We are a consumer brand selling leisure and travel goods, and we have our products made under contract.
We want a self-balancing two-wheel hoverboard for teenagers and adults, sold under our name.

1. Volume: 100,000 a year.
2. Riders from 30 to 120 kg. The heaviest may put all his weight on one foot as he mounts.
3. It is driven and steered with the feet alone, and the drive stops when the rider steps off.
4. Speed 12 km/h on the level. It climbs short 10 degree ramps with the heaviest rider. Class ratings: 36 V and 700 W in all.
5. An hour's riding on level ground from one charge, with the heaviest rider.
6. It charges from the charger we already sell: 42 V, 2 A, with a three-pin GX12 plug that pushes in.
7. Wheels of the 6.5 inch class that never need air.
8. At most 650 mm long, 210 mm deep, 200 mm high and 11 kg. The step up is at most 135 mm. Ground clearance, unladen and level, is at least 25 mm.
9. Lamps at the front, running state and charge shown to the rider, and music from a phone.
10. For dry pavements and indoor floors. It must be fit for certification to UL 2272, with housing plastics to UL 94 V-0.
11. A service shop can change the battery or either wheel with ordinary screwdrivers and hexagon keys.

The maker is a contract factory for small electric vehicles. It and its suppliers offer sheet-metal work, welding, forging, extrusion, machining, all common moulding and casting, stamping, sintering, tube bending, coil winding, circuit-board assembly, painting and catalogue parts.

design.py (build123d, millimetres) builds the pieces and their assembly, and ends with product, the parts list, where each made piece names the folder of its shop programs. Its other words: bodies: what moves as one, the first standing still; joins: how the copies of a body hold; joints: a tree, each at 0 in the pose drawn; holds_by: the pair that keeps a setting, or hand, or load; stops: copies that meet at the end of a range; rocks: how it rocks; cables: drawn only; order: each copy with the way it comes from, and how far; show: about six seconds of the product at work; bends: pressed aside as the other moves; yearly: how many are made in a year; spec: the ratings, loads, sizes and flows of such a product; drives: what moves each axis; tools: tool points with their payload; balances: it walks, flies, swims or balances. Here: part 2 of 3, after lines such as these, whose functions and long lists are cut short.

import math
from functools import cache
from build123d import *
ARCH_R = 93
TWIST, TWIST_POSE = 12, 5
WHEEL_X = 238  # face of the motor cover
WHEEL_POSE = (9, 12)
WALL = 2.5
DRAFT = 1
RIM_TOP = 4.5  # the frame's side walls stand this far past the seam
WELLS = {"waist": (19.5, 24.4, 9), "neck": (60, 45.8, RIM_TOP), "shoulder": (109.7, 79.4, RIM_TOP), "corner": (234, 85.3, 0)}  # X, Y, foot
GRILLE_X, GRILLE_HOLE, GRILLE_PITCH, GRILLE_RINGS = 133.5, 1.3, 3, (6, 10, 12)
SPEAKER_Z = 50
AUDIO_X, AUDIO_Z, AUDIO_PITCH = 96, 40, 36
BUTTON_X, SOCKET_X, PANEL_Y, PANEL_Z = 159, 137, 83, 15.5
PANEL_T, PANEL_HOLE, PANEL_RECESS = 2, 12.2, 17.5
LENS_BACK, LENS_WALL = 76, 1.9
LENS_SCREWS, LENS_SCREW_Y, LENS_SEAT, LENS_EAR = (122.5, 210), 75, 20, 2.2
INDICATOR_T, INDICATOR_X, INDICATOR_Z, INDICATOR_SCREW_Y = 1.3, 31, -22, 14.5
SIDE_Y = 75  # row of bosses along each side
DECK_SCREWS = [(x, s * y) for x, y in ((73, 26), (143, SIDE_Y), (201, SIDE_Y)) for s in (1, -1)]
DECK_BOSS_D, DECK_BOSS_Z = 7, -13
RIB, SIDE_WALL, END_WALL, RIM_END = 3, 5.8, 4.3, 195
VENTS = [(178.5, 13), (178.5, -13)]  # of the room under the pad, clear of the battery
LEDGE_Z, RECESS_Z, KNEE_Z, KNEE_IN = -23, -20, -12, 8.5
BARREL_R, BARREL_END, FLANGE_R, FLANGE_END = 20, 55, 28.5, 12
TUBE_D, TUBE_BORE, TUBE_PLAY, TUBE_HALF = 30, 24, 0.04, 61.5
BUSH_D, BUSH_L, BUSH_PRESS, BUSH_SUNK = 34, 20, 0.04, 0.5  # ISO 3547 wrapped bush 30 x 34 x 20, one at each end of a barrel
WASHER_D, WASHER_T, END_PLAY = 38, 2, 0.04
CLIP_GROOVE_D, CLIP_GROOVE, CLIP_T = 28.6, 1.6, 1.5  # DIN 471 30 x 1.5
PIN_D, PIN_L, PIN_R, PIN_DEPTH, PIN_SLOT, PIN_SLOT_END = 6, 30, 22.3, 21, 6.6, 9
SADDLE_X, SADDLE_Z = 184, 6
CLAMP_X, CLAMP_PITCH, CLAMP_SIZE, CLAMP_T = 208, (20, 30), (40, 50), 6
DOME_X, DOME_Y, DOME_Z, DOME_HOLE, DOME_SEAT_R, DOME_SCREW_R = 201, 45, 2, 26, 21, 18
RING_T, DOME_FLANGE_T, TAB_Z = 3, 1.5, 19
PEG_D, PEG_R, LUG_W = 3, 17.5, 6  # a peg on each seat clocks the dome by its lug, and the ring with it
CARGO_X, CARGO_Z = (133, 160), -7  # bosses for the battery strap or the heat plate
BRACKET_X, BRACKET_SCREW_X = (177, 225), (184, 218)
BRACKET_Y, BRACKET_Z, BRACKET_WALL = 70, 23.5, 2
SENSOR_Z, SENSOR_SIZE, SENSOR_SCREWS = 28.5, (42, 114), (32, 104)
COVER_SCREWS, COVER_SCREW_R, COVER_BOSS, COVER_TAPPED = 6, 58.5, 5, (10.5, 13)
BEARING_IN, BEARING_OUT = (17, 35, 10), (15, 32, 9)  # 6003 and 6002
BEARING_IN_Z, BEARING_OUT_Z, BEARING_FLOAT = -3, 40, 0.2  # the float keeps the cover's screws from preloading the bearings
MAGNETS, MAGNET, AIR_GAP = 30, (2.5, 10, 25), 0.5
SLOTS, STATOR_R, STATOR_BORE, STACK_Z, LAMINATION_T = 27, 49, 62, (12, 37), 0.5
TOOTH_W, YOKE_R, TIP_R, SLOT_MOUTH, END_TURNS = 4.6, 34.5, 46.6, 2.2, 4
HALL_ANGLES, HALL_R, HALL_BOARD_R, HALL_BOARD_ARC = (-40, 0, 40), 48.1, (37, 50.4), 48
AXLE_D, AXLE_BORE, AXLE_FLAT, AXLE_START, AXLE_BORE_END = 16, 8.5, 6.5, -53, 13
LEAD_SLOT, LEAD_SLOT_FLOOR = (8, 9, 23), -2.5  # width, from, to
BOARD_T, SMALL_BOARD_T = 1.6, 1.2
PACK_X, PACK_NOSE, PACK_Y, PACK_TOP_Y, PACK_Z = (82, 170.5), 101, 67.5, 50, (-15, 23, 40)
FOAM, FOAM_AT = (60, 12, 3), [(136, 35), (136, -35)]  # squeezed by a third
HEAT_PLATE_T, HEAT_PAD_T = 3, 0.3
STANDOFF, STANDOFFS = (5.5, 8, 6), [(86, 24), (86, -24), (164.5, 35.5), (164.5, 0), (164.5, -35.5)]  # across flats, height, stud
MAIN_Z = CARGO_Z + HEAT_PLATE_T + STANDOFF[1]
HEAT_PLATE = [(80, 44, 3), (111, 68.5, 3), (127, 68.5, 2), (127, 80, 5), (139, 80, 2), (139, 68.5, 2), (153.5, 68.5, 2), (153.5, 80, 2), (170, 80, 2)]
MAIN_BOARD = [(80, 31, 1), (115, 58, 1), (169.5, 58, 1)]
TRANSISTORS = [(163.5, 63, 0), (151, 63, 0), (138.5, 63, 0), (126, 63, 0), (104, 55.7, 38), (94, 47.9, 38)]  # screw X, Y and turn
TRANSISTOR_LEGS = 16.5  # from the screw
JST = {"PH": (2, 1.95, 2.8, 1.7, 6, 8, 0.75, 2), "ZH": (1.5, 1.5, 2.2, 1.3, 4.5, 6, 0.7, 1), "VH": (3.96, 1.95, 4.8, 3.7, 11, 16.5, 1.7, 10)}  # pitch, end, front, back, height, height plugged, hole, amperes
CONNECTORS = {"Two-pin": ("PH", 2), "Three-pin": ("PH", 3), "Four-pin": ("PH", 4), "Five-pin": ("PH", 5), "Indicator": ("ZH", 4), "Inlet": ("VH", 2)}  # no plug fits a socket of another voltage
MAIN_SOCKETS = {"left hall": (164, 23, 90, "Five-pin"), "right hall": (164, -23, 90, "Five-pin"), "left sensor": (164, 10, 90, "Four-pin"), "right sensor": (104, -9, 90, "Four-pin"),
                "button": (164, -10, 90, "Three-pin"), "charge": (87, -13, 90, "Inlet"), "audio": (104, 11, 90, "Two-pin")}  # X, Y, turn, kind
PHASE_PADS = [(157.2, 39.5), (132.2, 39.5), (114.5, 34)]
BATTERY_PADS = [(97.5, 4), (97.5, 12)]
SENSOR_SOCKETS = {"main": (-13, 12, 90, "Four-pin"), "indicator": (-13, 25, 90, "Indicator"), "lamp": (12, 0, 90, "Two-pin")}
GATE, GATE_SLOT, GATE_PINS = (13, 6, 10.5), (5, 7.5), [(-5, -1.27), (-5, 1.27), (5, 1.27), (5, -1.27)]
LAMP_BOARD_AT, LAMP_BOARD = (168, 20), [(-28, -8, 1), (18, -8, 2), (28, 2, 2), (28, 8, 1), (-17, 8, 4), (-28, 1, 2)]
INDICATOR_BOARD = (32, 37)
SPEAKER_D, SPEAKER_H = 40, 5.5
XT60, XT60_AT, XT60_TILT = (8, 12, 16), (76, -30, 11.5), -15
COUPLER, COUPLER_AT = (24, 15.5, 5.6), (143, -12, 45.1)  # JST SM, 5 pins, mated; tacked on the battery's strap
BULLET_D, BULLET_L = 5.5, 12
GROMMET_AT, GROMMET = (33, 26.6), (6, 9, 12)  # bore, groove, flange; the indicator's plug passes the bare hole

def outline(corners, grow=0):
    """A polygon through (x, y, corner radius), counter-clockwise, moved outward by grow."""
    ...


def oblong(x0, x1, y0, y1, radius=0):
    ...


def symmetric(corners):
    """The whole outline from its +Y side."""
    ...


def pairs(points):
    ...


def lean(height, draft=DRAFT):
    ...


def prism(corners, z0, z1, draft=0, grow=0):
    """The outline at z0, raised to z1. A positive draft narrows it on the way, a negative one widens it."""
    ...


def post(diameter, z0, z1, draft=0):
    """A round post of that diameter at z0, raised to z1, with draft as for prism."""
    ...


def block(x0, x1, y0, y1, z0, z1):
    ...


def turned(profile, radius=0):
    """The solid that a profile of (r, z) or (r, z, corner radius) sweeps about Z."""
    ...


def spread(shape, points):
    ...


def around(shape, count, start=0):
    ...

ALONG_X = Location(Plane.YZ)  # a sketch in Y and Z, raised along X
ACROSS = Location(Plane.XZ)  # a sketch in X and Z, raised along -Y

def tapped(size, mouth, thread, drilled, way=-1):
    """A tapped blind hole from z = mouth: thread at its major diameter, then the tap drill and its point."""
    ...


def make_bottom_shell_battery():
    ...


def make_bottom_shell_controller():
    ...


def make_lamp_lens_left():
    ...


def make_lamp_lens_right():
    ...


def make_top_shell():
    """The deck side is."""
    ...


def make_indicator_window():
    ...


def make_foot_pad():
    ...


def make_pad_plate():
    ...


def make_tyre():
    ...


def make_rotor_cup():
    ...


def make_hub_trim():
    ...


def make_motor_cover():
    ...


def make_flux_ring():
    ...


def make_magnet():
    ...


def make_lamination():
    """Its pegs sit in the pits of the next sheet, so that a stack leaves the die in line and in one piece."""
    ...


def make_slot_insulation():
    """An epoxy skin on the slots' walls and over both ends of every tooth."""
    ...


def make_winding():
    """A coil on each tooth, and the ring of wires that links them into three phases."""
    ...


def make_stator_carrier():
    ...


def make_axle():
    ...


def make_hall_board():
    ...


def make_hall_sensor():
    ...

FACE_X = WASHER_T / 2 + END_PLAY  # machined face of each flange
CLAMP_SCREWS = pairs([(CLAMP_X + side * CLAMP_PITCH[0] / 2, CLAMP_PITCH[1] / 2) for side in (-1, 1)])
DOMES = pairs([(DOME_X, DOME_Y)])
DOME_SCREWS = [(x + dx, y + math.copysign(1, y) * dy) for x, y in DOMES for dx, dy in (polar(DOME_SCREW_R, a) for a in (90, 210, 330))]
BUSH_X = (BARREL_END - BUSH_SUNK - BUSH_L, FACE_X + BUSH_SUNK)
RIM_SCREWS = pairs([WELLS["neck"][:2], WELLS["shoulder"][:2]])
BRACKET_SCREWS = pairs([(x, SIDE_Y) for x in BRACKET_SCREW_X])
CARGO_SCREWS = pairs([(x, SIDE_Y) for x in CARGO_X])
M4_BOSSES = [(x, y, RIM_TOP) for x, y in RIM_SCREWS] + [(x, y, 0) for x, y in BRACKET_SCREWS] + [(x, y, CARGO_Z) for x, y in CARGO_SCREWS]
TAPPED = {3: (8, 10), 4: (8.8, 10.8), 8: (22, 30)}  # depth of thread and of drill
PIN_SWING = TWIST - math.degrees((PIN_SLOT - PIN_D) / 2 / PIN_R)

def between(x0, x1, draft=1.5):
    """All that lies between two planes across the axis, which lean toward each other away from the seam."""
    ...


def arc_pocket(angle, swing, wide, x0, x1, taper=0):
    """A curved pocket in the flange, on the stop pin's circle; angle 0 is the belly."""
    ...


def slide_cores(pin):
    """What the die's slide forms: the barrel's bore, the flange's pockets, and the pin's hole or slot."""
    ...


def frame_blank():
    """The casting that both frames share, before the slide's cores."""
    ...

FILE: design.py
def belly_side_cores():
    """The pins of the die's upper half."""
    return [*spread(post(DOME_HOLE, DOME_Z - RIB, DOME_Z + 1, -3), DOMES), *spread(post(3.9, DECK_BOSS_Z, DECK_BOSS_Z + RIB + 1, -3), DECK_SCREWS), *spread(post(5, RECESS_Z, RECESS_Z + RIB + 1, -3), VENTS),
            *spread(post(7.6, DECK_BOSS_Z + RIB, CARGO_Z, -3), DECK_SCREWS),
            *spread(post(6.2, SADDLE_Z + 0.5, RECESS_Z, DRAFT), CLAMP_SCREWS), *(Pos(x, y) * post(2.9, z + 0.2, z - 8.5, DRAFT) for x, y, z in M4_BOSSES)]


def frame_casting(pin):
    with BuildPart() as frame:
        add(frame_blank())
        if pin:
            boss = ALONG_X * prism([(-6, 15, 0), (6, 15, 0), (5.6, PIN_R + 5.6, 5.4), (-5.6, PIN_R + 5.6, 5.4)], FLANGE_END - 2, PIN_DEPTH + 10)
            add(boss & between(0, PIN_DEPTH + 7))
        add(slide_cores(pin), mode=Mode.SUBTRACT)
    return frame.part


def machined_frame(pin):
    bore = BUSH_D / 2
    with BuildPart() as frame:
        add(frame_casting(pin))
        with BuildSketch(Plane.YZ.offset(SADDLE_X - 2)):
            with Locations((0, AXLE_D / 2)):
                SlotOverall(2 * AXLE_D, AXLE_D, rotation=90)
        extrude(amount=60, mode=Mode.SUBTRACT)
        add(ALONG_X * turned([(0, -1), (FLANGE_R + 1, -1), (FLANGE_R + 1, FACE_X), (bore + 0.6, FACE_X), (bore, FACE_X + 0.6), (bore, BARREL_END + 1), (0, BARREL_END + 1)]), mode=Mode.SUBTRACT)
        add(block(BARREL_END, BARREL_END + 3, -22, 22, -WASHER_D / 2 - 0.4, 25), mode=Mode.SUBTRACT)
        holes = [*(Pos(x, y) * tapped(4, z, *TAPPED[4]) for x, y, z in M4_BOSSES), *spread(tapped(3, DOME_Z, *TAPPED[3]), DOME_SCREWS), *spread(tapped(8, SADDLE_Z, *TAPPED[8]), CLAMP_SCREWS)]
        if pin:
            reamed, drilled, deep = (PIN_D - 0.02) / 2, 5.8 / 2, FACE_X + PIN_DEPTH
            holes.append(ALONG_X * Pos(0, PIN_R) * turned([(0, 0), (reamed + 0.4 + FACE_X, 0), (reamed, FACE_X + 0.4), (reamed, deep), (drilled, deep), (drilled, deep + 1), (0, deep + 1 + lean(drilled, 20))]))
        else:
            holes.append(arc_pocket(0, PIN_SWING, PIN_SLOT, 0, PIN_SLOT_END))
        add(holes, mode=Mode.SUBTRACT)
    return frame.part


def make_frame_controller():
    return machined_frame(pin=True)


def make_frame_battery():
    return machined_frame(pin=False)


CLIP_X = BARREL_END + WASHER_T + END_PLAY


def make_pivot_tube():
    outer, bore, groove = (TUBE_D - TUBE_PLAY) / 2, TUBE_BORE / 2, CLIP_GROOVE_D / 2
    end = [(outer, CLIP_X), (groove, CLIP_X), (groove, CLIP_X + CLIP_GROOVE), (outer, CLIP_X + CLIP_GROOVE), (outer, TUBE_HALF - 0.7), (outer - 0.7, TUBE_HALF), (bore + 0.7, TUBE_HALF), (bore, TUBE_HALF - 0.7)]
    with BuildPart() as tube:
        add(turned(end + [(r, -z) for r, z in end[::-1]]))
    return tube.part


def make_pivot_bush():
    outer, bore = (BUSH_D + BUSH_PRESS) / 2, TUBE_D / 2
    end = [(outer, 1.2), (outer - lean(1.2, 20), 0), (bore + 0.4, 0), (bore, 0.4)]
    with BuildPart() as bush:
        add(turned(end[::-1] + [(r, BUSH_L - z) for r, z in end]))
    return bush.part


def make_thrust_washer():
    with BuildPart() as washer:
        with BuildSketch():
            Circle(WASHER_D / 2)
            Circle(TUBE_D / 2 + 0.1, mode=Mode.SUBTRACT)
        extrude(amount=WASHER_T)
    return washer.part


def make_clamp_plate():
    with BuildPart() as plate:
        with BuildSketch():
            RectangleRounded(*CLAMP_SIZE, 4)
            with GridLocations(*CLAMP_PITCH, 2, 2):
                Circle(9 / 2, mode=Mode.SUBTRACT)
        extrude(amount=CLAMP_T)
    return plate.part


# ======== Foot switches, brackets and boards
def dome_lug(grow=0):
    return oblong(-LUG_W / 2 - grow, LUG_W / 2 + grow, -DOME_SEAT_R - 20 * grow, -DOME_HOLE / 2 - 0.5, 1)


def make_switch_dome():
    """A stiff button in a thin web, whose roll unfolds over the pad's travel."""
    rim = DOME_HOLE / 2 + 2
    with BuildPart() as dome:
        add(turned([(0, 0), (8.3, 0), (9.6, 1.4), (10.4, 1.4), (11.7, 0), (rim, 0), (rim, DOME_FLANGE_T), (13, DOME_FLANGE_T), (12.7, 1), (12.2, 1),
                    (10.9, 2.4), (9.1, 2.4), (7.8, 1), (7, 1), (6.7, 4), (0, 4)]))
        add(prism(oblong(-1.4, 1.4, -3.8, 3.8, 0.8), 2, TAB_Z - DOME_Z, DRAFT))  # breaks the light gate's beam
        add(prism(dome_lug(), 0, DOME_FLANGE_T))
        with Locations((0, -PEG_R)):
            Hole(PEG_D / 2)
    return dome.part


def make_dome_ring():
    with BuildPart() as ring:
        add(post(2 * DOME_SEAT_R, 0, RING_T, 2))
        add([post(DOME_HOLE, 0, RING_T, 2), post(DOME_HOLE + 4.4, 0, DOME_FLANGE_T - 0.3, 2), prism(dome_lug(0.2), 0, DOME_FLANGE_T - 0.3, 2)], mode=Mode.SUBTRACT)
        with Locations((0, -PEG_R)):
            Hole(PEG_D / 2 + 0.15)
        with PolarLocations(DOME_SCREW_R, 3, 90):
            Hole(3.3 / 2)
    return ring.part


SENSOR_BOSSES = [(DOME_X + x, y) for x, y in pairs([(side * SENSOR_SCREWS[0] / 2, SENSOR_SCREWS[1] / 2) for side in (-1, 1)])]


def bracket_windows():
    """For the light gates and the motor's leads."""
    gates = [oblong(x - GATE[0] / 2 - 1, x + GATE[0] / 2 + 1, y - GATE[1] / 2 - 1, y + GATE[1] / 2 + 1, 1.5) for x, y in DOMES]
    return [prism(window, BRACKET_Z - 5, BRACKET_Z + 1, -2) for window in (*gates, oblong(168, 182, -10, 10, 3))]


def clamp_tunnel():
    return ALONG_X * prism([(-27.5, -1, 0), (27.5, -1, 0), (26.5, 21.1, 3), (-26.5, 21.1, 3)], 160, 240)


def make_sensor_bracket():
    box = oblong(*BRACKET_X, -BRACKET_Y, BRACKET_Y, 5)
    with BuildPart() as bracket:
        add(prism(box, 0, BRACKET_Z, DRAFT))
        add([prism(oblong(x - 4.8, x + 4.8, y - math.copysign(11, y), y + math.copysign(5, y), 3), 0, WALL, 2) for x, y in BRACKET_SCREWS])
        add(spread(post(5.8, SENSOR_Z, BRACKET_Z - 1, -DRAFT), SENSOR_BOSSES))
        add([prism(box, 0, BRACKET_Z - BRACKET_WALL, DRAFT, -BRACKET_WALL), clamp_tunnel(), *bracket_windows()], mode=Mode.SUBTRACT)
        add(spread(post(5.8, BRACKET_Z - 1, BRACKET_Z - 4, DRAFT), SENSOR_BOSSES))  # covers the screws' tips
        add([*spread(post(4.5, 0, WALL), BRACKET_SCREWS), *spread(post(2.3, 15, SENSOR_Z), SENSOR_BOSSES)], mode=Mode.SUBTRACT)
    return bracket.part


def pack_section(side, top_side, top, bottom=PACK_Z[0], flare=0):
    return [(-side - flare, bottom, 0), (side + flare, bottom, 0), (side, PACK_Z[1], 9), (top_side, top, 9), (-top_side, top, 9), (-side, PACK_Z[1], 9)]


def make_battery_pack():
    """Twenty 18650 cells in three rows, with the protection board in its nose."""
    with BuildPart() as pack:
        full = pack_section(PACK_Y, PACK_TOP_Y, PACK_Z[2])
        for x, corners in ((PACK_X[0], pack_section(48, 35, 34)), (PACK_NOSE, full), (PACK_X[1], full)):
            with BuildSketch(Plane.YZ.offset(x)):
                add(outline(corners))
        loft(ruled=True)
    return pack.part


STRAP_X, STRAP_WALL, STRAP_FOOT = (127, 166), 2.3, 3


def strap_room(grow=0):
    return ALONG_X * prism(pack_section(PACK_Y + 0.1, PACK_TOP_Y, PACK_Z[2], CARGO_Z - 3, 0.8), STRAP_X[0] - 20, STRAP_X[1] + 20, grow=grow)


def strap_slots():
    spans = [(-40, -3), (3, 40), (52, 63), (-63, -52)]
    return [prism(oblong(x0, x0 + 10, y0, y1, 3), 15, 50, -DRAFT) for x0 in (STRAP_X[0] + 6, STRAP_X[1] - 16) for y0, y1 in spans]


def make_battery_foam():
    with BuildPart() as strip:
        Box(*FOAM, align=(Align.CENTER, Align.CENTER, Align.MIN))
    return strip.part


def make_battery_strap():
    with BuildPart() as strap:
        add([strap_room(STRAP_WALL), prism(oblong(*STRAP_X, -SIDE_Y - 5, SIDE_Y + 5, 5), CARGO_Z, CARGO_Z + STRAP_FOOT, 2, 0.1)])
        add(prism(oblong(*STRAP_X, -100, 100), CARGO_Z, 50, 0.7), mode=Mode.INTERSECT)
        add([strap_room(), *strap_slots(), *spread(post(4.5, CARGO_Z, 0), CARGO_SCREWS)], mode=Mode.SUBTRACT)
    return strap.part


def transistor_places():
    """About each screw, with the legs toward -Y. The first six drive the left motor."""
    return [Pos(x, y) * Rot(0, 0, turn) for x, y, turn in TRANSISTORS] + [Pos(x, -y) * Rot(0, 0, 180 - turn) for x, y, turn in TRANSISTORS]


def socket_place(x, y, turn, kind):
    return Pos(x, y) * Rot(0, 0, turn)


def socket_sizes(kind):
    return JST[CONNECTORS[kind][0]]


def socket_pins(kind):
    pitch, pins = socket_sizes(kind)[0], CONNECTORS[kind][1]
    return [(pitch * (k - (pins - 1) / 2), 0) for k in range(pins)]


def socket_holes(sockets):
    return [(socket_sizes(socket[3])[6], [socket_place(*socket) * Pos(*pin) for pin in socket_pins(socket[3])]) for socket in sockets.values()]


def make_heat_plate():
    with BuildPart() as plate:
        extrude(outline(symmetric(HEAT_PLATE)), HEAT_PLATE_T)
        with Locations(*CARGO_SCREWS):
            Hole(4.5 / 2)
        with Locations(*transistor_places(), *STANDOFFS):
            Hole(3 / 2)  # M3
    return plate.part


HEAT_PAD, STANDOFF_CLEAR = [*HEAT_PLATE[:2], (HEAT_PLATE[-1][0], HEAT_PLATE[1][1], 2)], 7


def make_insulating_pad():
    with BuildPart() as pad:
        extrude(outline(symmetric(HEAT_PAD)), HEAT_PAD_T)
        with Locations(*transistor_places()):
            Hole(3.2 / 2)
        with Locations(*STANDOFFS):
            Hole(STANDOFF_CLEAR / 2)
    return pad.part


def bare_board(corners, thickness, holes=()):
    """holes: pairs of a diameter and its places."""
    with BuildPart() as board:
        with BuildSketch():
            add(outline(corners))
            for diameter, places in holes:
                with Locations(*places):
                    Circle(diameter / 2, mode=Mode.SUBTRACT)
        extrude(amount=thickness)
    return board.part


def make_main_board():
    legs = [place * Pos(2.54 * k, -TRANSISTOR_LEGS) for place in transistor_places() for k in (-1, 0, 1)]
    return bare_board(symmetric(MAIN_BOARD), BOARD_T, [(3.2, STANDOFFS), (1.1, legs), *socket_holes(MAIN_SOCKETS), (3, pairs(PHASE_PADS) + BATTERY_PADS)])


SENSOR_BOARD = oblong(-SENSOR_SIZE[0] / 2, SENSOR_SIZE[0] / 2, -SENSOR_SIZE[1] / 2, SENSOR_SIZE[1] / 2, 2)
SENSOR_HOLES = [(x - DOME_X, y) for x, y in SENSOR_BOSSES]
INDICATOR_OUTLINE = oblong(-INDICATOR_BOARD[0] / 2, INDICATOR_BOARD[0] / 2, -INDICATOR_BOARD[1] / 2, INDICATOR_BOARD[1] / 2, 2)
INDICATOR_HOLES = pairs([(0, INDICATOR_SCREW_Y)])


def make_sensor_board():
    gate_pins = [(x, side * DOME_Y + y) for side in (1, -1) for x, y in GATE_PINS]
    return bare_board(SENSOR_BOARD, BOARD_T, [(3.2, SENSOR_HOLES), *socket_holes(SENSOR_SOCKETS), (0.8, gate_pins)])


def lamp_board_outline(front):
    return [(x, -front * y, r) for x, y, r in LAMP_BOARD][::-front]


def make_lamp_board_left():
    return bare_board(lamp_board_outline(1), SMALL_BOARD_T)


def make_lamp_board_right():
    return bare_board(lamp_board_outline(-1), SMALL_BOARD_T)


def make_charge_indicator():
    return bare_board(INDICATOR_OUTLINE, SMALL_BOARD_T, [(2.4, INDICATOR_HOLES)])


def make_status_indicator():
    return bare_board(INDICATOR_OUTLINE, SMALL_BOARD_T, [(2.4, INDICATOR_HOLES)])


# ======== Bought parts
def cross_recess(top, wide):
    return [Rot(0, 0, turn) * ACROSS * prism([(-wide / 2, top + 0.01, 0), (-wide / 6, top - wide * 0.4, 0), (wide / 6, top - wide * 0.4, 0), (wide / 2, top + 0.01, 0)], -wide / 10, wide / 10) for turn in (0, 90)]


def make_pan_screw(d, length, head, high, tapping=False):
    tip = [(0.1 * d, -length), (d / 2, 0.8 * d - length)] if tapping else [(0.38 * d, -length), (d / 2, 0.12 * d - length)]
    with BuildPart() as screw:
        add(turned([(0, -length), *tip, (d / 2, 0), (head / 2, 0), (head / 2, high, 0.55 * high), (0, high)]))
        add(cross_recess(high, 0.55 * head), mode=Mode.SUBTRACT)
    return screw.part


def make_cover_screw():
    """ISO 7046 M4 x 12."""
    with BuildPart() as screw:
        add(turned([(0, -12), (1.6, -12), (2, -11.6), (2, -2.4), (4.2, -0.2), (4.2, 0), (0, 0)]))
        add(cross_recess(0, 4.4), mode=Mode.SUBTRACT)
    return screw.part


def make_clamp_screw():
    """ISO 4762 M8 x 25."""
    with BuildPart() as screw:
        add(turned([(0, -25), (3.4, -25), (4, -24.4), (4, 0), (6.5, 0), (6.5, 7.2), (5.8, 8), (0, 8)]))
        with BuildSketch(Plane.XY.offset(8)):
            RegularPolygon(3, 6, major_radius=False)
        extrude(amount=-4.4, mode=Mode.SUBTRACT)
    return screw.part


def make_stop_pin():
    with BuildPart() as pin:
        add(turned([(0, 0), (PIN_D / 2, 0, 0.5), (PIN_D / 2, PIN_L - 1.2), (PIN_D / 2 - lean(1.2, 15), PIN_L), (0, PIN_L)]))
    return pin.part


def make_bearing_ring(size, outer):
    bore, outside, wide = size
    split = bore + 0.32 * (outside - bore)
    with BuildPart() as ring:
        add(post(outside if outer else split, 0, wide))
        add(post(split + 0.5 if outer else bore, 0, wide), mode=Mode.SUBTRACT)
    return ring.part


def make_circlip():
    inner, back, lug = CLIP_GROOVE_D / 2, 3.5, 5
    with BuildPart() as ring:
        with BuildSketch():
            with Locations((0, 0.2 * back)):
                Circle(inner + 0.8 * back)
            with Locations((0, -0.6 * inner)):
                Rectangle(12.2, inner + lug, align=(Align.CENTER, Align.MAX))
            Circle(inner + lug, mode=Mode.INTERSECT)
            Circle(inner, mode=Mode.SUBTRACT)
            Rectangle(4.2, inner + 2 * lug, align=(Align.CENTER, Align.MAX), mode=Mode.SUBTRACT)
            with Locations((-4.1, -16.8), (4.1, -16.8)):
                Circle(1, mode=Mode.SUBTRACT)
        extrude(amount=CLIP_T)
    return ring.part


TAB_T, BUSH_T = 1.3, 1
HEAT_PAD_Z = CARGO_Z + HEAT_PLATE_T
TRANSISTOR_Z = HEAT_PAD_Z + HEAT_PAD_T


def make_transistor():
    """TO-220, with its legs bent up through the board."""
    with BuildPart() as transistor:
        add([block(-5, 5, -12.6, 2.8, 0, TAB_T), block(-5, 5, -12.6, -3.6, 0, 4.5)])
        for x in (-2.54, 0, 2.54):
            add([block(x - 0.5, x + 0.5, -12, -TRANSISTOR_LEGS - 0.5, 2.3, 2.9), Pos(x, -TRANSISTOR_LEGS) * post(0.95, 2.5, MAIN_Z + BOARD_T + 1 - TRANSISTOR_Z)])
        add(post(3.7, 0, TAB_T), mode=Mode.SUBTRACT)
    return transistor.part


def make_insulating_bush():
    with BuildPart() as bush:
        add(turned([(1.53, 0.1), (1.8, 0.1), (1.8, TAB_T), (3, TAB_T), (3, TAB_T + BUSH_T), (1.53, TAB_T + BUSH_T)]))
    return bush.part


def make_standoff():
    flats, high, stud = STANDOFF
    with BuildPart() as standoff:
        with BuildSketch():
            RegularPolygon(flats / 2, 6, major_radius=False, rotation=30)
        extrude(amount=high)
        add(turned([(0, -stud), (1.2, -stud), (1.5, 0.3 - stud), (1.5, 0), (0, 0)]))
        add(post(3, high, high - stud), mode=Mode.SUBTRACT)
    return standoff.part


def plug_body(kind, grow=0):
    _, end, front, back, _, top, _, _ = socket_sizes(kind)
    half, wall = socket_pins(kind)[-1][0] + end, 0.55 - grow
    return block(wall - half, half - wall, wall - front, back - wall, 1.5, top) + block(-0.8 - grow, 0.8 + grow, 0, back + grow, 2.5 - grow, top)


def make_socket(kind):
    """It stands on the board's top."""
    _, end, front, back, high, _, hole, _ = socket_sizes(kind)
    half = socket_pins(kind)[-1][0] + end
    with BuildPart() as socket:
        add([block(-half, half, -front, back, 0, high), *spread(post(hole - 0.13, 0, -3), socket_pins(kind))])
        add(plug_body(kind, 0.03), mode=Mode.SUBTRACT)
    return socket.part


def make_plug(kind):
    with BuildPart() as plug:
        add(plug_body(kind))
    return plug.part


def make_light_gate():
    (long, wide, high), (slot, deep) = GATE, GATE_SLOT
    with BuildPart() as gate:
        add([block(-long / 2, long / 2, -wide / 2, wide / 2, -high, 0), *spread(post(0.62, 0, BOARD_T + 1), GATE_PINS)])
        add(block(-slot / 2, slot / 2, -wide, wide, -high, deep - high), mode=Mode.SUBTRACT)
    return gate.part


def make_xt60(male):
    wide, long, high = XT60
    key = [(-wide / 2, -high / 2, 0), (wide / 2, -high / 2, 0), (wide / 2, high / 2 - 2.5, 0), (wide / 2 - 2.5, high / 2, 0), (2.5 - wide / 2, high / 2, 0), (-wide / 2, high / 2 - 2.5, 0)]
    with BuildPart() as half:
        add(ACROSS * (prism(key, -16, 0) if male else prism(key, 0, 8) + prism(key, -7, 0, grow=-0.85)))
        if male:
            add(ACROSS * prism(key, -7, 0, grow=-0.8), mode=Mode.SUBTRACT)
    return half.part


def make_hall_coupler(male):
    """The plug is on the motor's lead, toward +X."""
    (long, wide, high), mouth = COUPLER, 6
    blade = lambda grow: block(-1.5, long / 2, -wide / 2 + 1.3 - grow, wide / 2 - 1.3 + grow, -high / 2 + 0.9 - grow, high / 2 - 0.9 + grow)
    with BuildPart() as half:
        if male:
            add([blade(0), block(mouth + 0.5, long / 2 - 1, -2.5, 2.5, 0, high / 2 + 1.6), block(1, long / 2 - 1, -2.5, 2.5, high / 2 + 0.6, high / 2 + 1.6)])  # and its latch
        else:
            add(block(-long / 2, mouth, -wide / 2, wide / 2, -high / 2, high / 2))
            add(blade(0.04), mode=Mode.SUBTRACT)
    return half.part


def make_bullet(male):
    """Half of a 3.5 mm bullet connector in its sleeve."""
    with BuildPart() as half:
        add(post(BULLET_D, 0, -BULLET_L if male else BULLET_L))
        chamfer(half.edges().filter_by(GeomType.CIRCLE), 0.6)
        add(post(3.5, 0, 6), mode=Mode.ADD if male else Mode.SUBTRACT)
    return half.part


def make_grommet():
    """It is slit, and goes round its lead once the plug is through the frame."""
    bore, groove, flange = (d / 2 for d in GROMMET)
    with BuildPart() as grommet:
        add(turned([(bore, -RIB - 1.5, 0.6), (flange, -RIB - 1.5, 0.6), (flange, -RIB), (groove, -RIB), (groove, 0), (flange, 0), (flange, 1.5, 0.6), (bore, 1.5, 0.6)]))
        add(block(0, flange + 1, -0.15, 0.15, -RIB - 2, 2), mode=Mode.SUBTRACT)
    return grommet.part


def make_harness_sleeve():
    with BuildPart() as sleeve:
        add(turned(oblong(TUBE_BORE / 2 - 0.7, TUBE_BORE / 2 - 0.05, -TUBE_HALF - 0.5, TUBE_HALF + 0.5)))
    return sleeve.part


def make_lead_sleeve():
    """It lines the axle's slot."""
    wide, z0, z1 = LEAD_SLOT
    with BuildPart() as sleeve:
        with BuildSketch(Plane.YZ.offset(AXLE_BORE / 2)):
            with Locations((0, (z0 + z1) / 2)):
                SlotOverall(z1 - z0 - 0.04, wide - 0.04, rotation=90)
                SlotOverall(z1 - z0 - 0.6, wide - 0.6, rotation=90, mode=Mode.SUBTRACT)
        extrude(amount=7.5)
    return sleeve.part


def make_speaker():
    """Its rim lies on z = 0, and its magnet points to -z."""
    rim = SPEAKER_D / 2
    with BuildPart() as speaker:
        add(turned([(0, -SPEAKER_H), (8.5, -SPEAKER_H, 0.5), (8.5, -3.5), (16.7, -3.5), (17.1, -1.2), (rim, -1.2), (rim, 0), (rim - 2.6, 0), (rim - 2.6, -0.5), (14, -0.5), (6, -2.2), (0, -0.7)]))
        add(block(-3.2, 3.2, -15.5, -9, -3.5, -4.2))  # solder tags
    return speaker.part


def make_audio_module():
    with BuildPart() as module:
        add(prism(oblong(-12, 12, -22, 22, 1.5), 0, -BOARD_T))
        add([block(-10, 3, -12, 3, -BOARD_T, -4), block(-4, 2, 6, 11, -BOARD_T, -3.4), Pos(7, -6) * post(6.3, -BOARD_T, -7), block(5, 11, 2, 12, -BOARD_T, -6)])
        add(spread(post(3.2, 0, -BOARD_T), pairs([(0, AUDIO_PITCH / 2)])), mode=Mode.SUBTRACT)
    return module.part


def make_power_button():
    with BuildPart() as button:
        add(turned([(0, -18), (5, -18), (5, -12), (6, -12), (6, 0), (7, 0), (7, 0.7), (6.2, 1.5), (4.7, 1.5), (4.7, 0.8), (4.5, 0.8), (4.5, 1.8, 0.25), (0, 1.8)]))
        add([block(x - 0.25, x + 0.25, -1.1, 1.1, -18, -23) for x in (-2.5, 2.5)])
    return button.part


def make_charge_socket():
    """It takes a GX12 three-pin plug, pushed in."""
    with BuildPart() as socket:
        add(turned([(0, -13), (4.8, -13), (4.8, -10), (6, -10), (6, 0), (7.5, 0), (7.5, 1), (7, 1.5), (4.8, 1.5), (4.8, -7), (0, -7)]))
        add([*around(Pos(0, -2.7) * post(1, -16.5, -0.5), 3), block(-0.8, 0.8, 3.9, 5, -7, 1)])  # pins and key
    return socket.part


def make_panel_nut():
    with BuildPart() as nut:
        with BuildSketch():
            RegularPolygon(7, 6, major_radius=False)
            Circle(6, mode=Mode.SUBTRACT)
        extrude(amount=-2.5)
    return nut.part


# ======== Where everything stands. The left half holds the controller, the right half the battery.
LEFT = Pos(0, 0, ARCH_R) * Rot(0, 0, 90)
RIGHT = Pos(0, 0, ARCH_R) * Rot(0, TWIST_POSE, 0) * Rot(0, 0, -90)
HALVES, FRONTS = (LEFT, RIGHT), (1, -1)
STATORS = [half * Pos(WHEEL_X, 0, 0) * ALONG_X * Rot(0, 0, 90) for half in HALVES]  # +X toward the belly
WHEELS = [stator * Rot(0, 0, -turn) for stator, turn in zip(STATORS, WHEEL_POSE)]
TURNED_OVER = Rot(180, 0, 0)
LAMINATIONS = round((STACK_Z[1] - STACK_Z[0]) / LAMINATION_T)
HALL_BOARD_AT = Pos(0, 0, STACK_Z[0] - END_TURNS) * TURNED_OVER
INDICATOR_AT = Pos(INDICATOR_X, 0, INDICATOR_Z + SMALL_BOARD_T) * TURNED_OVER
SENSOR_AT = Pos(DOME_X, 0, SENSOR_Z)
LAMP_BOARDS_AT = [Pos(LAMP_BOARD_AT[0], front * (LENS_BACK - SMALL_BOARD_T), LAMP_BOARD_AT[1]) * Rot(-90 * front, 0, 0) for front in FRONTS]
BUTTON_AT, SOCKET_AT = (Pos(x, -PANEL_Y, PANEL_Z) * Rot(90, 0, 0) for x in (BUTTON_X, SOCKET_X))
SOCKETS = {**{name: (0, Pos(0, 0, MAIN_Z + BOARD_T) * socket_place(*socket), socket[3]) for name, socket in MAIN_SOCKETS.items()},
           **{f"{name} {k}": (k, SENSOR_AT * Pos(0, 0, BOARD_T) * socket_place(*socket), socket[3]) for k in (0, 1) for name, socket in SENSOR_SOCKETS.items()}}  # half, place, kind
BULLETS = [*((0, (x, y - 22, 35), (0, 1, 0)) for x, y in PHASE_PADS), *((1, (140, y, 45.5), (-1, 0, 0)) for y in (2, 8.5, 15))]  # half, middle, way from the motor
DOME_PLACES = [half * Pos(x, y, DOME_Z) * Rot(0, 0, 180 * (y < 0)) for half in HALVES for x, y in DOMES]
XT60_PLACE = Pos(*XT60_AT) * Rot(XT60_TILT, 0, 0)
BULLETS_AT = [HALVES[k] * Location(Plane(middle, z_dir=along)) for k, middle, along in BULLETS]


def both(points, z, places=HALVES):
    return [place * Pos(x, y, z) for place in places for x, y in points]


def socket_places(kind):
    return [HALVES[k] * place for k, place, its_kind in SOCKETS.values() if its_kind == kind]


if __name__ == "__main__":
    top_shell, window, pad, pad_plate = make_top_shell(), make_indicator_window(), make_foot_pad(), make_pad_plate()
    washer, circlip, clamp_plate, dome, dome_ring = make_thrust_washer(), make_circlip(), make_clamp_plate(), make_switch_dome(), make_dome_ring()
    bracket, sensor_board, light_gate, transistor, bush = make_sensor_bracket(), make_sensor_board(), make_light_gate(), make_transistor(), make_insulating_bush()
    axle, carrier, lamination, winding, hall_board, hall_sensor = make_axle(), make_stator_carrier(), make_lamination(), make_winding(), make_hall_board(), make_hall_sensor()
    tyre, cup, flux_ring, magnet, cover, trim = make_tyre(), make_rotor_cup(), make_flux_ring(), make_magnet(), make_motor_cover(), make_hub_trim()
    rings = {(size, outer): make_bearing_ring(size, outer) for size in (BEARING_IN, BEARING_OUT) for outer in (False, True)}
    sockets, plugs = ({kind: make(kind) for kind in CONNECTORS} for make in (make_socket, make_plug))
    m4, m3_long, m3_short = make_pan_screw(4, 10, 8, 3.1), make_pan_screw(3, 10, 5.6, 2.4), make_pan_screw(3, 6, 5.6, 2.4)
    tap_35 = make_pan_screw(3.5, 13, 6.6, 2.9, True)
    tap_29, tap_22 = make_pan_screw(2.9, 9.5, 5.5, 2.41, True), make_pan_screw(2.2, 6.5, 4.2, 1.83, True)
    phase_plug, phase_socket, grommet, lead_sleeve = make_bullet(True), make_bullet(False), make_grommet(), make_lead_sleeve()
    pivot_bush, standoff, insulation = make_pivot_bush(), make_standoff(), make_slot_insulation()
    cover_screw, clamp_screw, panel_nut, foam = make_cover_screw(), make_clamp_screw(), make_panel_nut(), make_battery_foam()
    assembly = Compound(children=[
        LEFT * make_frame_controller(),  # Controller frame-1
        RIGHT * make_frame_battery(),  # Battery frame-1
        LEFT * ALONG_X * make_pivot_tube(),  # Pivot tube-1
        *[half * ALONG_X * Pos(0, 0, x) * pivot_bush for half in HALVES for x in BUSH_X],  # Pivot bush
        LEFT * ALONG_X * Pos(0, PIN_R, FACE_X + PIN_DEPTH - PIN_L) * make_stop_pin(),  # Stop pin-1
        *[half * ALONG_X * Pos(0, 0, BARREL_END + END_PLAY / 2) * washer for half in HALVES],  # Thrust washer
        LEFT * ALONG_X * Pos(0, 0, -WASHER_T / 2) * washer,  # Thrust washer-3
        *[half * ALONG_X * Pos(0, 0, CLIP_X + CLIP_GROOVE - CLIP_T - END_PLAY) * Rot(0, 0, 180) * circlip for half in HALVES],  # Circlip
        LEFT * ALONG_X * make_harness_sleeve(),  # Harness sleeve-1
        *[place * grommet for place in both([GROMMET_AT], 0)],  # Grommet
        *[half * top_shell for half in HALVES],  # Top shell
        *[half * window for half in HALVES],  # Indicator window
        LEFT * INDICATOR_AT * make_status_indicator(),  # Status indicator-1
        RIGHT * INDICATOR_AT * make_charge_indicator(),  # Charge indicator-1
        *[place * tap_22 for place in both(pairs([(INDICATOR_X, INDICATOR_SCREW_Y)]), INDICATOR_Z + SMALL_BOARD_T)],  # Indicator screw
        *[half * pad for half in HALVES],  # Foot pad
        *[half * pad_plate for half in HALVES],  # Pad plate
        *[place * tap_35 for place in both(DECK_SCREWS, DECK_BOSS_Z + RIB)],  # Deck screw
        *[place * dome for place in DOME_PLACES],  # Switch dome
        *[place * dome_ring for place in DOME_PLACES],  # Dome ring
        *[place * m3_long for place in both(DOME_SCREWS, DOME_Z + RING_T)],  # Dome screw
        *[stator * axle for stator in STATORS],  # Axle
        *[stator * lead_sleeve for stator in STATORS],  # Lead sleeve
        *[stator * carrier for stator in STATORS],  # Stator carrier
        *[stator * Pos(0, 0, STACK_Z[1] - LAMINATION_T * k) * TURNED_OVER * lamination for stator in STATORS for k in range(LAMINATIONS)],  # Lamination
        *[stator * insulation for stator in STATORS],  # Slot insulation
        *[stator * winding for stator in STATORS],  # Winding
        *[stator * HALL_BOARD_AT * hall_board for stator in STATORS],  # Hall board
        *[stator * Rot(0, 0, angle) * hall_sensor for stator in STATORS for angle in HALL_ANGLES],  # Hall sensor
        *[stator * Pos(0, 0, BEARING_IN_Z) * rings[BEARING_IN, False] for stator in STATORS],  # Cover bearing inner ring
        *[wheel * Pos(0, 0, BEARING_IN_Z) * rings[BEARING_IN, True] for wheel in WHEELS],  # Cover bearing outer ring
        *[stator * Pos(0, 0, BEARING_OUT_Z) * rings[BEARING_OUT, False] for stator in STATORS],  # Cup bearing inner ring
        *[wheel * Pos(0, 0, BEARING_OUT_Z) * rings[BEARING_OUT, True] for wheel in WHEELS],  # Cup bearing outer ring
        *[wheel * cup for wheel in WHEELS],  # Rotor cup
        *[wheel * flux_ring for wheel in WHEELS],  # Flux ring

        *[wheel * Rot(0, 0, 360 * k / MAGNETS) * magnet for wheel in WHEELS for k in range(MAGNETS)],  # Magnet
        *[wheel * tyre for wheel in WHEELS],  # Tyre
        *[wheel * cover for wheel in WHEELS],  # Motor cover
        *[wheel * Rot(0, 0, 360 * k / COVER_SCREWS) * Pos(COVER_SCREW_R, 0, 0.4) * TURNED_OVER * cover_screw for wheel in WHEELS for k in range(COVER_SCREWS)],  # Cover screw
        *[wheel * trim for wheel in WHEELS],  # Hub trim
        *[half * Pos(CLAMP_X, 0, AXLE_FLAT) * clamp_plate for half in HALVES],  # Clamp plate
        *[place * clamp_screw for place in both(CLAMP_SCREWS, AXLE_FLAT + CLAMP_T)],  # Clamp screw
        *[half * bracket for half in HALVES],  # Sensor bracket
        *[place * m4 for place in both(BRACKET_SCREWS, WALL)],  # Bracket screw
        *[half * SENSOR_AT * sensor_board for half in HALVES],  # Sensor board
        *[place * light_gate for place in both(DOMES, SENSOR_Z)],  # Light gate
        *[place * tap_29 for place in both(SENSOR_BOSSES, SENSOR_Z + BOARD_T)],  # Board screw
        LEFT * Pos(0, 0, CARGO_Z) * make_heat_plate(),  # Heat plate-1
        LEFT * Pos(0, 0, HEAT_PAD_Z) * make_insulating_pad(),  # Insulating pad-1
        LEFT * Pos(0, 0, MAIN_Z) * make_main_board(),  # Main board-1
        *[place * standoff for place in both(STANDOFFS, HEAT_PAD_Z, [LEFT])],  # Standoff
        *[place * m3_short for place in both(STANDOFFS, MAIN_Z + BOARD_T, [LEFT])],  # Standoff screw
        *[LEFT * Pos(0, 0, TRANSISTOR_Z) * place * transistor for place in transistor_places()],  # Power transistor
        *[LEFT * Pos(0, 0, TRANSISTOR_Z) * place * bush for place in transistor_places()],  # Insulating bush
        *[LEFT * Pos(0, 0, TRANSISTOR_Z + TAB_T + BUSH_T) * place * m3_short for place in transistor_places()],  # Transistor screw
        *[place * m4 for place in both(CARGO_SCREWS, CARGO_Z + HEAT_PLATE_T)],  # Tray screw
        *[place * sockets["Two-pin"] for place in socket_places("Two-pin")],  # Two-pin socket
        *[place * sockets["Three-pin"] for place in socket_places("Three-pin")],  # Three-pin socket
        *[place * sockets["Four-pin"] for place in socket_places("Four-pin")],  # Four-pin socket
        *[place * sockets["Five-pin"] for place in socket_places("Five-pin")],  # Five-pin socket
        *[place * sockets["Indicator"] for place in socket_places("Indicator")],  # Indicator socket
        *[place * sockets["Inlet"] for place in socket_places("Inlet")],  # Inlet socket
        *[place * plugs["Two-pin"] for place in socket_places("Two-pin")],  # Two-pin plug
        *[place * plugs["Three-pin"] for place in socket_places("Three-pin")],  # Three-pin plug
        *[place * plugs["Four-pin"] for place in socket_places("Four-pin")],  # Four-pin plug
        *[place * plugs["Five-pin"] for place in socket_places("Five-pin")],  # Five-pin plug
        *[place * plugs["Indicator"] for place in socket_places("Indicator")],  # Indicator plug
        *[place * plugs["Inlet"] for place in socket_places("Inlet")],  # Inlet plug
        *[place * foam for place in both(FOAM_AT, RECESS_Z + RIB, [RIGHT])],  # Battery foam
        RIGHT * make_battery_pack(),  # Battery pack-1
        RIGHT * make_battery_strap(),  # Battery strap-1
        RIGHT * XT60_PLACE * Pos(0, -4, 0) * make_xt60(False),  # Battery socket-1
        RIGHT * XT60_PLACE * Pos(0, -4, 0) * make_xt60(True),  # Battery plug-1
        RIGHT * Pos(*COUPLER_AT) * make_hall_coupler(False),  # Hall socket-1
        RIGHT * Pos(*COUPLER_AT) * make_hall_coupler(True),  # Hall plug-1
        *[place * phase_plug for place in BULLETS_AT],  # Phase plug
        *[place * phase_socket for place in BULLETS_AT],  # Phase socket
        LEFT * make_bottom_shell_controller(),  # Controller shell-1
        RIGHT * make_bottom_shell_battery(),  # Battery shell-1
        LEFT * make_lamp_lens_left(),  # Left lens-1
        RIGHT * make_lamp_lens_right(),  # Right lens-1
        LEFT * LAMP_BOARDS_AT[0] * make_lamp_board_left(),  # Left lamp board-1
        RIGHT * LAMP_BOARDS_AT[1] * make_lamp_board_right(),  # Right lamp board-1
        *[half * Pos(x, front * LENS_SCREW_Y, LENS_SEAT - LENS_EAR) * TURNED_OVER * tap_29 for half, front in zip(HALVES, FRONTS) for x in LENS_SCREWS],  # Lens screw
        LEFT * Pos(GRILLE_X, 0, SPEAKER_Z) * make_speaker(),  # Speaker-1
        LEFT * Pos(AUDIO_X, 0, AUDIO_Z) * make_audio_module(),  # Audio module-1
        *[LEFT * Pos(x, y, AUDIO_Z - BOARD_T) * TURNED_OVER * tap_29 for x, y in pairs([(AUDIO_X, AUDIO_PITCH / 2)])],  # Audio screw
        LEFT * BUTTON_AT * make_power_button(),  # Power button-1
        LEFT * SOCKET_AT * make_charge_socket(),  # Charge socket-1
        *[LEFT * place * Pos(0, 0, -PANEL_T) * panel_nut for place in (BUTTON_AT, SOCKET_AT)],  # Panel nut
        *[place * m4 for place in both(RIM_SCREWS, RIM_TOP + WALL)],  # Shell screw
        *[half * Pos(x, side * y, foot + WALL) * tap_35 for half in HALVES for x, y, foot in (WELLS["waist"], WELLS["corner"]) for side in (1, -1)],  # Shell tapping screw
    ])


# ======== The product
BODY, WHEEL, PEDAL = ("left half", "right half"), ("left wheel", "right wheel"), ("left pad", "right pad")
FRAME, SHELL = ("Controller frame-1", "Battery frame-1"), ("Controller shell-1", "Battery shell-1")
LENS, LAMP_PCB, INDICATOR_PCB = ("Left lens-1", "Right lens-1"), ("Left lamp board-1", "Right lamp board-1"), ("Status indicator-1", "Charge indicator-1")


def of(k, name, count=1):
    """The copies of a piece in half k."""
    return [f"{name}-{k * count + n + 1}" for n in range(count)]


def one(k, name):
    return f"{name}-{k + 1}"


def connector(name, part):
    kind = SOCKETS[name][2]
    return f"{kind} {part}-{[n for n, s in SOCKETS.items() if s[2] == kind].index(name) + 1}"


def connectors(k, part):
    return [connector(f"{name} {k}", part) for name in SENSOR_SOCKETS]


def at(place, *point):
    return [round(v, 3) for v in (place * Pos(*point)).position]


def way(place, *direction):
    return [round(v, 5) for v in ((place * Pos(*direction)).position - place.position).normalized()]


def put(copies, place=None, direction=(0, 0, 1), travel=20):
    step = {"put": [copies] if isinstance(copies, str) else copies}
    return step | {"from": way(place, *direction), "travel": travel} if place else step


UP, DOWN, OUT, IN = (0, 0, 1), (0, 0, -1), (1, 0, 0), (-1, 0, 0)


def wheel_steps(k):
    axis, stack = STATORS[k], of(k, "Lamination", LAMINATIONS)
    return [
        {"group": f"axle {k}", "steps": [put(one(k, "Axle")), put(one(k, "Lead sleeve"), axis, OUT, 10)]},
        {"group": f"stack {k}", "steps": [put(stack[0]), *(put(sheet, axis, DOWN, 2) for sheet in stack[1:])]},  # the stamping die does this, a sheet a stroke
        {"group": f"stator {k}", "steps": [
            put(one(k, "Stator carrier")), put(f"@stack {k}", axis, DOWN, 30), {"put": [one(k, "Slot insulation")], "in_place": "poured"}, {"put": [one(k, "Winding")], "in_place": "wound"},
            put(of(k, "Hall sensor", 3), axis, DOWN), put(one(k, "Hall board"), axis, DOWN), put(f"@axle {k}", axis, DOWN, 50)]},
        {"group": f"cover {k}", "steps": [put(one(k, "Motor cover")), put([one(k, "Cover bearing inner ring"), one(k, "Cover bearing outer ring")], axis, UP)]},
        {"group": f"wheel {k}", "steps": [
            put(one(k, "Rotor cup")), put(one(k, "Flux ring"), axis, DOWN, 40), put([one(k, "Cup bearing inner ring"), one(k, "Cup bearing outer ring")], axis, DOWN, 50),
            put(of(k, "Magnet", MAGNETS), axis, DOWN, 40), put(one(k, "Tyre"), axis, DOWN, 50), put(f"@stator {k}", axis, DOWN, 55), put(f"@cover {k}", axis, DOWN, 70),
            put(of(k, "Cover screw", COVER_SCREWS), axis, DOWN), put(one(k, "Hub trim"), axis, UP, 10)]}]


def pivot_steps():
    onto_tube = lambda k, name: {"put": [one(k, name)], "path": [[7.5 * v for v in way(HALVES[k], *OUT)], [50 * v for v in way(HALVES[k], *UP)]]}
    bushed = lambda k: [put(FRAME[k]), *(put(bush, HALVES[k], IN, 60) for bush in of(k, "Pivot bush", 2))]
    return [*bushed(0), put("Stop pin-1", LEFT, IN, 30), put("Pivot tube-1", LEFT, IN, 70), put("Harness sleeve-1", LEFT, IN, 130), put("Thrust washer-3", LEFT, IN, 70),
            {"group": "battery frame", "steps": bushed(1)}, put("@battery frame", RIGHT, OUT, 70), *(onto_tube(k, name) for name in ("Thrust washer", "Circlip") for k in (0, 1))]


def deck_steps(k):
    half = HALVES[k]
    return [
        {"group": f"pad {k}", "steps": [put(one(k, "Foot pad")), put(one(k, "Pad plate"), half, UP, 10)]},
        {"group": f"deck {k}", "steps": [
            put(one(k, "Top shell")), put(one(k, "Indicator window"), half, DOWN), put(INDICATOR_PCB[k], half, UP, 35), put(of(k, "Indicator screw", 2), half, UP, 35), put(f"@pad {k}", half, UP, 45)]},
        put(f"@deck {k}", half, DOWN, 45), put(of(k, "Deck screw", 6), half, UP, 30), put(one(k, "Grommet"), half),
        put(of(k, "Switch dome", 2), half), put(of(k, "Dome ring", 2), half), put(of(k, "Dome screw", 6), half),
        *wheel_steps(k), put(f"@wheel {k}", half, UP, 100), put(one(k, "Clamp plate"), half), put(of(k, "Clamp screw", 4), half, UP, 30),
        put(one(k, "Sensor bracket"), half, UP, 30), put(of(k, "Bracket screw", 4), half, UP, 40),
        {"group": f"sensor {k}", "steps": [put(one(k, "Sensor board")), put(of(k, "Light gate", 2), half, DOWN, 10), put(connectors(k, "socket"), half, UP, 10)]},
        put(f"@sensor {k}", half), put(of(k, "Board screw", 4), half), put(connectors(k, "plug"), half, UP, 10)]


def power_steps():
    return [
        {"group": "soldered board", "steps": [  # soldered with its leads while both faces are free; a comb holds the transistors at their height
            put("Main board-1"), put([connector(name, "socket") for name in MAIN_SOCKETS], LEFT), put(of(0, "Power transistor", 12), LEFT, DOWN)]},
        {"group": "main board", "steps": [
            put("Heat plate-1"), put(of(0, "Standoff", len(STANDOFFS)), LEFT), put("Insulating pad-1", LEFT), put("@soldered board", LEFT), put(of(0, "Standoff screw", len(STANDOFFS)), LEFT),
            put(of(0, "Insulating bush", 12), LEFT), put(of(0, "Transistor screw", 12), LEFT)]},
        put("@main board", LEFT, UP, 50), put(of(0, "Tray screw", 4), LEFT, UP, 30), put([connector(name, "plug") for name in MAIN_SOCKETS], LEFT),
        put(of(0, "Battery foam", 2), RIGHT, UP, 30), put("Battery pack-1", RIGHT, UP, 60), put("Battery strap-1", RIGHT, UP, 55), put(of(1, "Tray screw", 4), RIGHT, UP, 55),
        put("Hall socket-1", RIGHT, UP, 12), put("Hall plug-1", RIGHT, OUT, 9),
        *(step for k in (0, 1) for step in (put(of(k, "Phase socket", 3), HALVES[k], UP, 12), put(of(k, "Phase plug", 3), BULLETS_AT[3 * k], DOWN, 7))),
        put("Battery socket-1", RIGHT, UP, 55), {"put": ["Battery plug-1"], "path": [[9 * v for v in way(RIGHT * XT60_PLACE, 0, 1, 0)], [55 * v for v in way(RIGHT * XT60_PLACE, *UP)]]}]


def belly_steps(k):
    half, inward = HALVES[k], (0, -FRONTS[k], 0)
    fittings = [put(["Speaker-1", "Audio module-1"], half, DOWN, 60), put(of(0, "Audio screw", 2), half, DOWN, 55), put(["Power button-1", "Charge socket-1"], half, (0, -1, 0), 35), put(of(0, "Panel nut", 2), half, (0, 1, 0), 25)]
    return [
        {"group": f"lamp {k}", "steps": [put(LENS[k]), put(LAMP_PCB[k], half, inward, 10)]},
        {"group": f"belly {k}", "steps": [put(SHELL[k]), put(f"@lamp {k}", half, inward, 25), put(of(k, "Lens screw", 2), half, DOWN, 35), *(fittings if k == 0 else [])]},
        put(f"@belly {k}", half, UP, 60), put(of(k, "Shell screw", 4) + of(k, "Shell tapping screw", 4), half, UP, 45)]


def fixed_copies(k):
    counts = {"Top shell": 1, "Indicator window": 1, "Indicator screw": 2, "Grommet": 1, "Lead sleeve": 1, "Phase plug": 3, "Phase socket": 3, "Deck screw": 6, "Switch dome": 2, "Dome ring": 2, "Dome screw": 6, "Axle": 1, "Stator carrier": 1,
              "Lamination": LAMINATIONS, "Slot insulation": 1, "Winding": 1, "Pivot bush": 2, "Hall board": 1, "Hall sensor": 3, "Cover bearing inner ring": 1, "Cup bearing inner ring": 1, "Clamp plate": 1, "Clamp screw": 4, "Sensor bracket": 1,
              "Bracket screw": 4, "Sensor board": 1, "Light gate": 2, "Board screw": 4, "Tray screw": 4, "Lens screw": 2, "Shell screw": 4, "Shell tapping screw": 4}
    return [FRAME[k], SHELL[k], LENS[k], LAMP_PCB[k], INDICATOR_PCB[k], *connectors(k, "socket"), *connectors(k, "plug"), *(copy for name, count in counts.items() for copy in of(k, name, count))]


def wheel_copies(k):
    counts = {"Rotor cup": 1, "Flux ring": 1, "Magnet": MAGNETS, "Tyre": 1, "Motor cover": 1, "Cover screw": COVER_SCREWS, "Hub trim": 1, "Cover bearing outer ring": 1, "Cup bearing outer ring": 1}
    return [copy for name, count in counts.items() for copy in of(k, name, count)]


def joins(k):
    stack = of(k, "Lamination", LAMINATIONS)
    named = [("Axle", "Stator carrier", "press"), ("Winding", "Slot insulation", "tie"), ("Motor cover", "Cover bearing outer ring", "press"),
             ("Rotor cup", "Cup bearing outer ring", "press"), ("Rotor cup", "Flux ring", "press"), ("Rotor cup", "Hub trim", "glue"), ("Hall board", "Winding", "glue"),
             ("Top shell", "Indicator window", "glue"), ("Foot pad", "Pad plate", "snap"), ("Axle", "Lead sleeve", "glue")]
    return [*([one(k, a), one(k, b), how] for a, b, how in named), [LENS[k], LAMP_PCB[k], "glue"], [one(k, "Grommet"), FRAME[k], "snap"],
            *([sheet, one(k, "Stator carrier"), "press"] for sheet in stack), [one(k, "Slot insulation"), stack[-1], "glue"], *([bush, FRAME[k], "press"] for bush in of(k, "Pivot bush", 2)),
            *([magnet, one(k, "Flux ring"), "glue"] for magnet in of(k, "Magnet", MAGNETS)), *([sensor, one(k, "Hall board"), "solder"] for sensor in of(k, "Hall sensor", 3)),
            *([part, one(k, "Sensor board"), "solder"] for part in of(k, "Light gate", 2) + connectors(k, "socket"))]


def made(folder, material, finish):
    return {"folder": folder, "material": material, "finish": finish}


def bought(name, material, finish, grams, **more):
    return {"bought": name, "material": material, "finish": finish, "grams": grams, **more}


def thread(male, d, pitch, z0, z1):
    return [{"male": male, "d": d, "pitch": pitch, "from": [0, 0, z0], "to": [0, 0, z1]}]


WHITE, BLACK, SMOKED = "#f1f1ec plastic", "black plastic", "#15130f plastic"
PIECES = {
    "Controller frame": made("frame_controller", "aluminium A380", "aluminium"),
    "Battery frame": made("frame_battery", "aluminium A380", "aluminium"),
    "Pivot tube": made("pivot_tube", "structural steel S355", "steel"),
    "Thrust washer": made("thrust_washer", "copper", "copper"),
    "Top shell": made("top_shell", "ABS V0", WHITE),
    "Controller shell": made("bottom_shell_controller", "ABS V0", WHITE),
    "Battery shell": made("bottom_shell_battery", "ABS V0", WHITE),
    "Indicator window": made("indicator_window", "PC V0", SMOKED),
    "Left lens": made("lamp_lens_left", "PC V0", SMOKED),
    "Right lens": made("lamp_lens_right", "PC V0", SMOKED),
    "Foot pad": made("foot_pad", "rubber NR", "black rubber"),
    "Pad plate": made("pad_plate", "ABS", BLACK),
    "Switch dome": made("switch_dome", "silicone", "black rubber"),
    "Dome ring": made("dome_ring", "ABS", WHITE),
    "Sensor bracket": made("sensor_bracket", "ABS", BLACK),
    "Battery strap": made("battery_strap", "ABS V0", BLACK),
    "Clamp plate": made("clamp_plate", "steel C45", "zinc steel"),
    "Heat plate": made("heat_plate", "aluminium 5052-H32", "aluminium"),
    "Insulating pad": made("insulating_pad", "silicone", "grey rubber"),
    "Axle": made("axle", "steel C45", "blackened steel"),
    "Stator carrier": made("stator_carrier", "aluminium A380", "aluminium"),
    "Lamination": made("lamination", "electrical steel M400-50A", "steel"),
    "Rotor cup": made("rotor_cup", "aluminium A380", "aluminium"),
    "Flux ring": made("flux_ring", "mild steel S235", "steel"),
    "Motor cover": made("motor_cover", "aluminium A380", "aluminium"),
    "Tyre": made("tyre", "rubber NR", "black rubber"),
    "Hub trim": made("hub_trim", "ABS V0", BLACK),
    "Main board": made("main_board", "FR4", "green"),
    "Sensor board": made("sensor_board", "FR4", "green"),
    "Hall board": made("hall_board", "FR4", "green"),
    "Left lamp board": made("lamp_board_left", "FR4", "green"),
    "Right lamp board": made("lamp_board_right", "FR4", "green"),
    "Status indicator": made("status_indicator", "FR4", "green"),
    "Charge indicator": made("charge_indicator", "FR4", "green"),
    "Stop pin": bought("hardened dowel pin 6 m6 x 30, steel, ISO 8734", "hardened steel, 60 HRC", "ground steel", 6.66),
    "Pivot bush": bought("wrapped composite bush 30 x 34 x 20", "mild steel strip with sintered bronze and PTFE lining", "tin-plated steel", 30),
    "Standoff": bought("male-female hexagon standoff M3 x 8 + 6, 5.5 across flats, brass", "brass", "brass", 1.78,
                       threads=thread(True, 3, 0.5, 0, -STANDOFF[2]) + thread(False, 3, 0.5, STANDOFF[1], STANDOFF[1] - STANDOFF[2])),
    "Circlip": bought("shaft circlip DIN 471 30 x 1.5, groove 28.6 x 1.6", "spring steel", "blackened spring steel", 3.2, flexible=True),
    **{f"{place} bearing {ring} ring": {"bought": f"BEARING {size}"} for place, size in (("Cover", 6003), ("Cup", 6002)) for ring in ("inner", "outer")},
    "Magnet": bought("NdFeB block magnet N35H 25 x 10 x 2.5, poles set in and out by turns", "neodymium alloy", "nickel", 4.7),
    "Slot insulation": bought("insulating epoxy resin, class F, fused on the stack 0.2 mm thick", "epoxy resin", "#2c6e49 plastic", 7),
    "Winding": bought("enamelled copper wire 4 x 0.5 mm, 15 turns a tooth, wound as three phases of a brushless motor 36 V 350 W", "copper", "copper", 230),
    "Hall sensor": bought("Hall latch SS41F, TO-92S, 5 V", "epoxy", BLACK, 0.1),
    "Light gate": bought("slotted photo interrupter ITR9608, 5 mm gap", "PC", BLACK, 0.8),
    "Power transistor": bought("N-channel MOSFET IPP060N06N, TO-220, 60 V 45 A", "copper and epoxy", BLACK, 2),
    "Insulating bush": bought("TO-220 insulating bush M3", "PPS-GF40", WHITE, 0.05),
    **{f"{kind} {part}": bought(f"JST {series} connector, {pins} pins, keyed, {JST[series][7]} A", "PA6", WHITE, round(0.025 * pins * JST[series][0] ** 2, 1))
       for kind, (series, pins) in CONNECTORS.items() for part in ("socket", "plug")},
    "Battery pack": bought("lithium-ion battery pack 10S2P 36 V 4.4 Ah, 30 A peak, with protection board, 40 A fuse and thermistor", "18650 cells in PVC shrink film", "#1565d8 plastic", 980),
    **{f"Battery {part}": bought("XT60 connector, keyed, 60 A", "PA6", "#f0a81e plastic", 3.5) for part in ("socket", "plug")},
    **{f"Phase {part}": bought("bullet connector 3.5 mm in its sleeve, 30 A", "brass in PVC", "#2f9e58 plastic", 1) for part in ("socket", "plug")},
    **{f"Hall {part}": bought("JST SM wire-to-wire connector, 5 pins, keyed and latched, 3 A", "PA6", BLACK, 1) for part in ("socket", "plug")},
    "Battery foam": bought("self-adhesive foam strip 60 x 12 x 3", "foam", "black foam", 0.2),
    "Grommet": bought("slit rubber grommet for a 9 mm hole in a 3 mm panel, 6 mm bore", "rubber", "black rubber", 0.4),
    "Harness sleeve": bought("braided cable sleeve 24 mm", "PET", BLACK, 4),
    "Lead sleeve": bought("glass-fibre cable sleeve 10 mm", "glass fibre", WHITE, 0.1),
    "Speaker": bought("loudspeaker with plastic cone, 40 mm, 8 ohm, 1 W", "zinc steel", "zinc steel", 11),
    "Audio module": bought("Bluetooth audio module with amplifier, 12 V 1 W", "FR4", "#1a4fa0 plastic", 7),
    "Power button": bought("panel push button 12 mm, momentary, flush, 2 A", "stainless steel 304", "stainless steel", 5.8, threads=thread(True, 12, 0.75, 0, -12)),
    "Charge socket": bought("charge socket, 3 pins, keyed, M12 barrel, 42 V 2 A", "nickel brass", "nickel", 6, threads=thread(True, 12, 0.75, 0, -10)),
    "Panel nut": bought("panel nut M12 x 0.75, 14 across flats", "nickel brass", "nickel", 1, threads=thread(False, 12, 0.75, 0, -2.5)),
    # All screws in metal have a locking patch
    "Cover screw": bought("countersunk screw with cross recess ISO 7046 M4 x 12", "steel", "zinc steel", 1.3, threads=thread(True, 4, 0.7, -2.4, -12)),
    "Clamp screw": {"bought": "ISO4762 M8x25", "finish": "blackened steel"},  # class 12.9, 15 N m, 7 to 9 kN each: the tempered plate presses on the axle's flat, and stays clear of the bosses
    **{f"{name} screw": {"bought": size} for name, size in {
        "Shell": "ISO7045 M4x10", "Bracket": "ISO7045 M4x10", "Tray": "ISO7045 M4x10", "Dome": "ISO7045 M3x10", "Transistor": "ISO7045 M3x6", "Standoff": "ISO7045 M3x6", "Shell tapping": "TAPPING 3.5x13",
        "Deck": "TAPPING 3.5x13", "Board": "TAPPING 2.9x9.5", "Lens": "TAPPING 2.9x9.5", "Audio": "TAPPING 2.9x9.5", "Indicator": "TAPPING 2.2x6.5"}.items()},
}


# ======== Cables
def lead(d, colour, *legs):
    """legs: a half, then the corners of the way through it. Each corner is rounded."""
    corners = [(k, (HALVES[k] * Pos(*corner)).position) for k, *leg in legs for corner in leg]
    runs = [b - a for (_, a), (_, b) in zip(corners, corners[1:])]
    wanted = [0, *(4 * d * math.tan(math.radians(a.get_angle(b)) / 2) for a, b in zip(runs, runs[1:])), 0]
    fits = [min(1, (run.length - 0.2) / (wanted[n] + wanted[n + 1])) for n, run in enumerate(runs)]
    cut = [0, *(length * min(fits[n], fits[n + 1]) for n, length in enumerate(wanted[1:-1])), 0]
    through = []
    for n, run in enumerate(runs):
        for (k, corner), step in ((corners[n], cut[n]), (corners[n + 1], -cut[n + 1])):
            through.append([BODY[k], [round(v, 3) for v in corner + run.normalized() * step], [round(v, 4) for v in run.normalized()]])
    return {"d": d, "finish": f"{colour} plastic", "through": through}
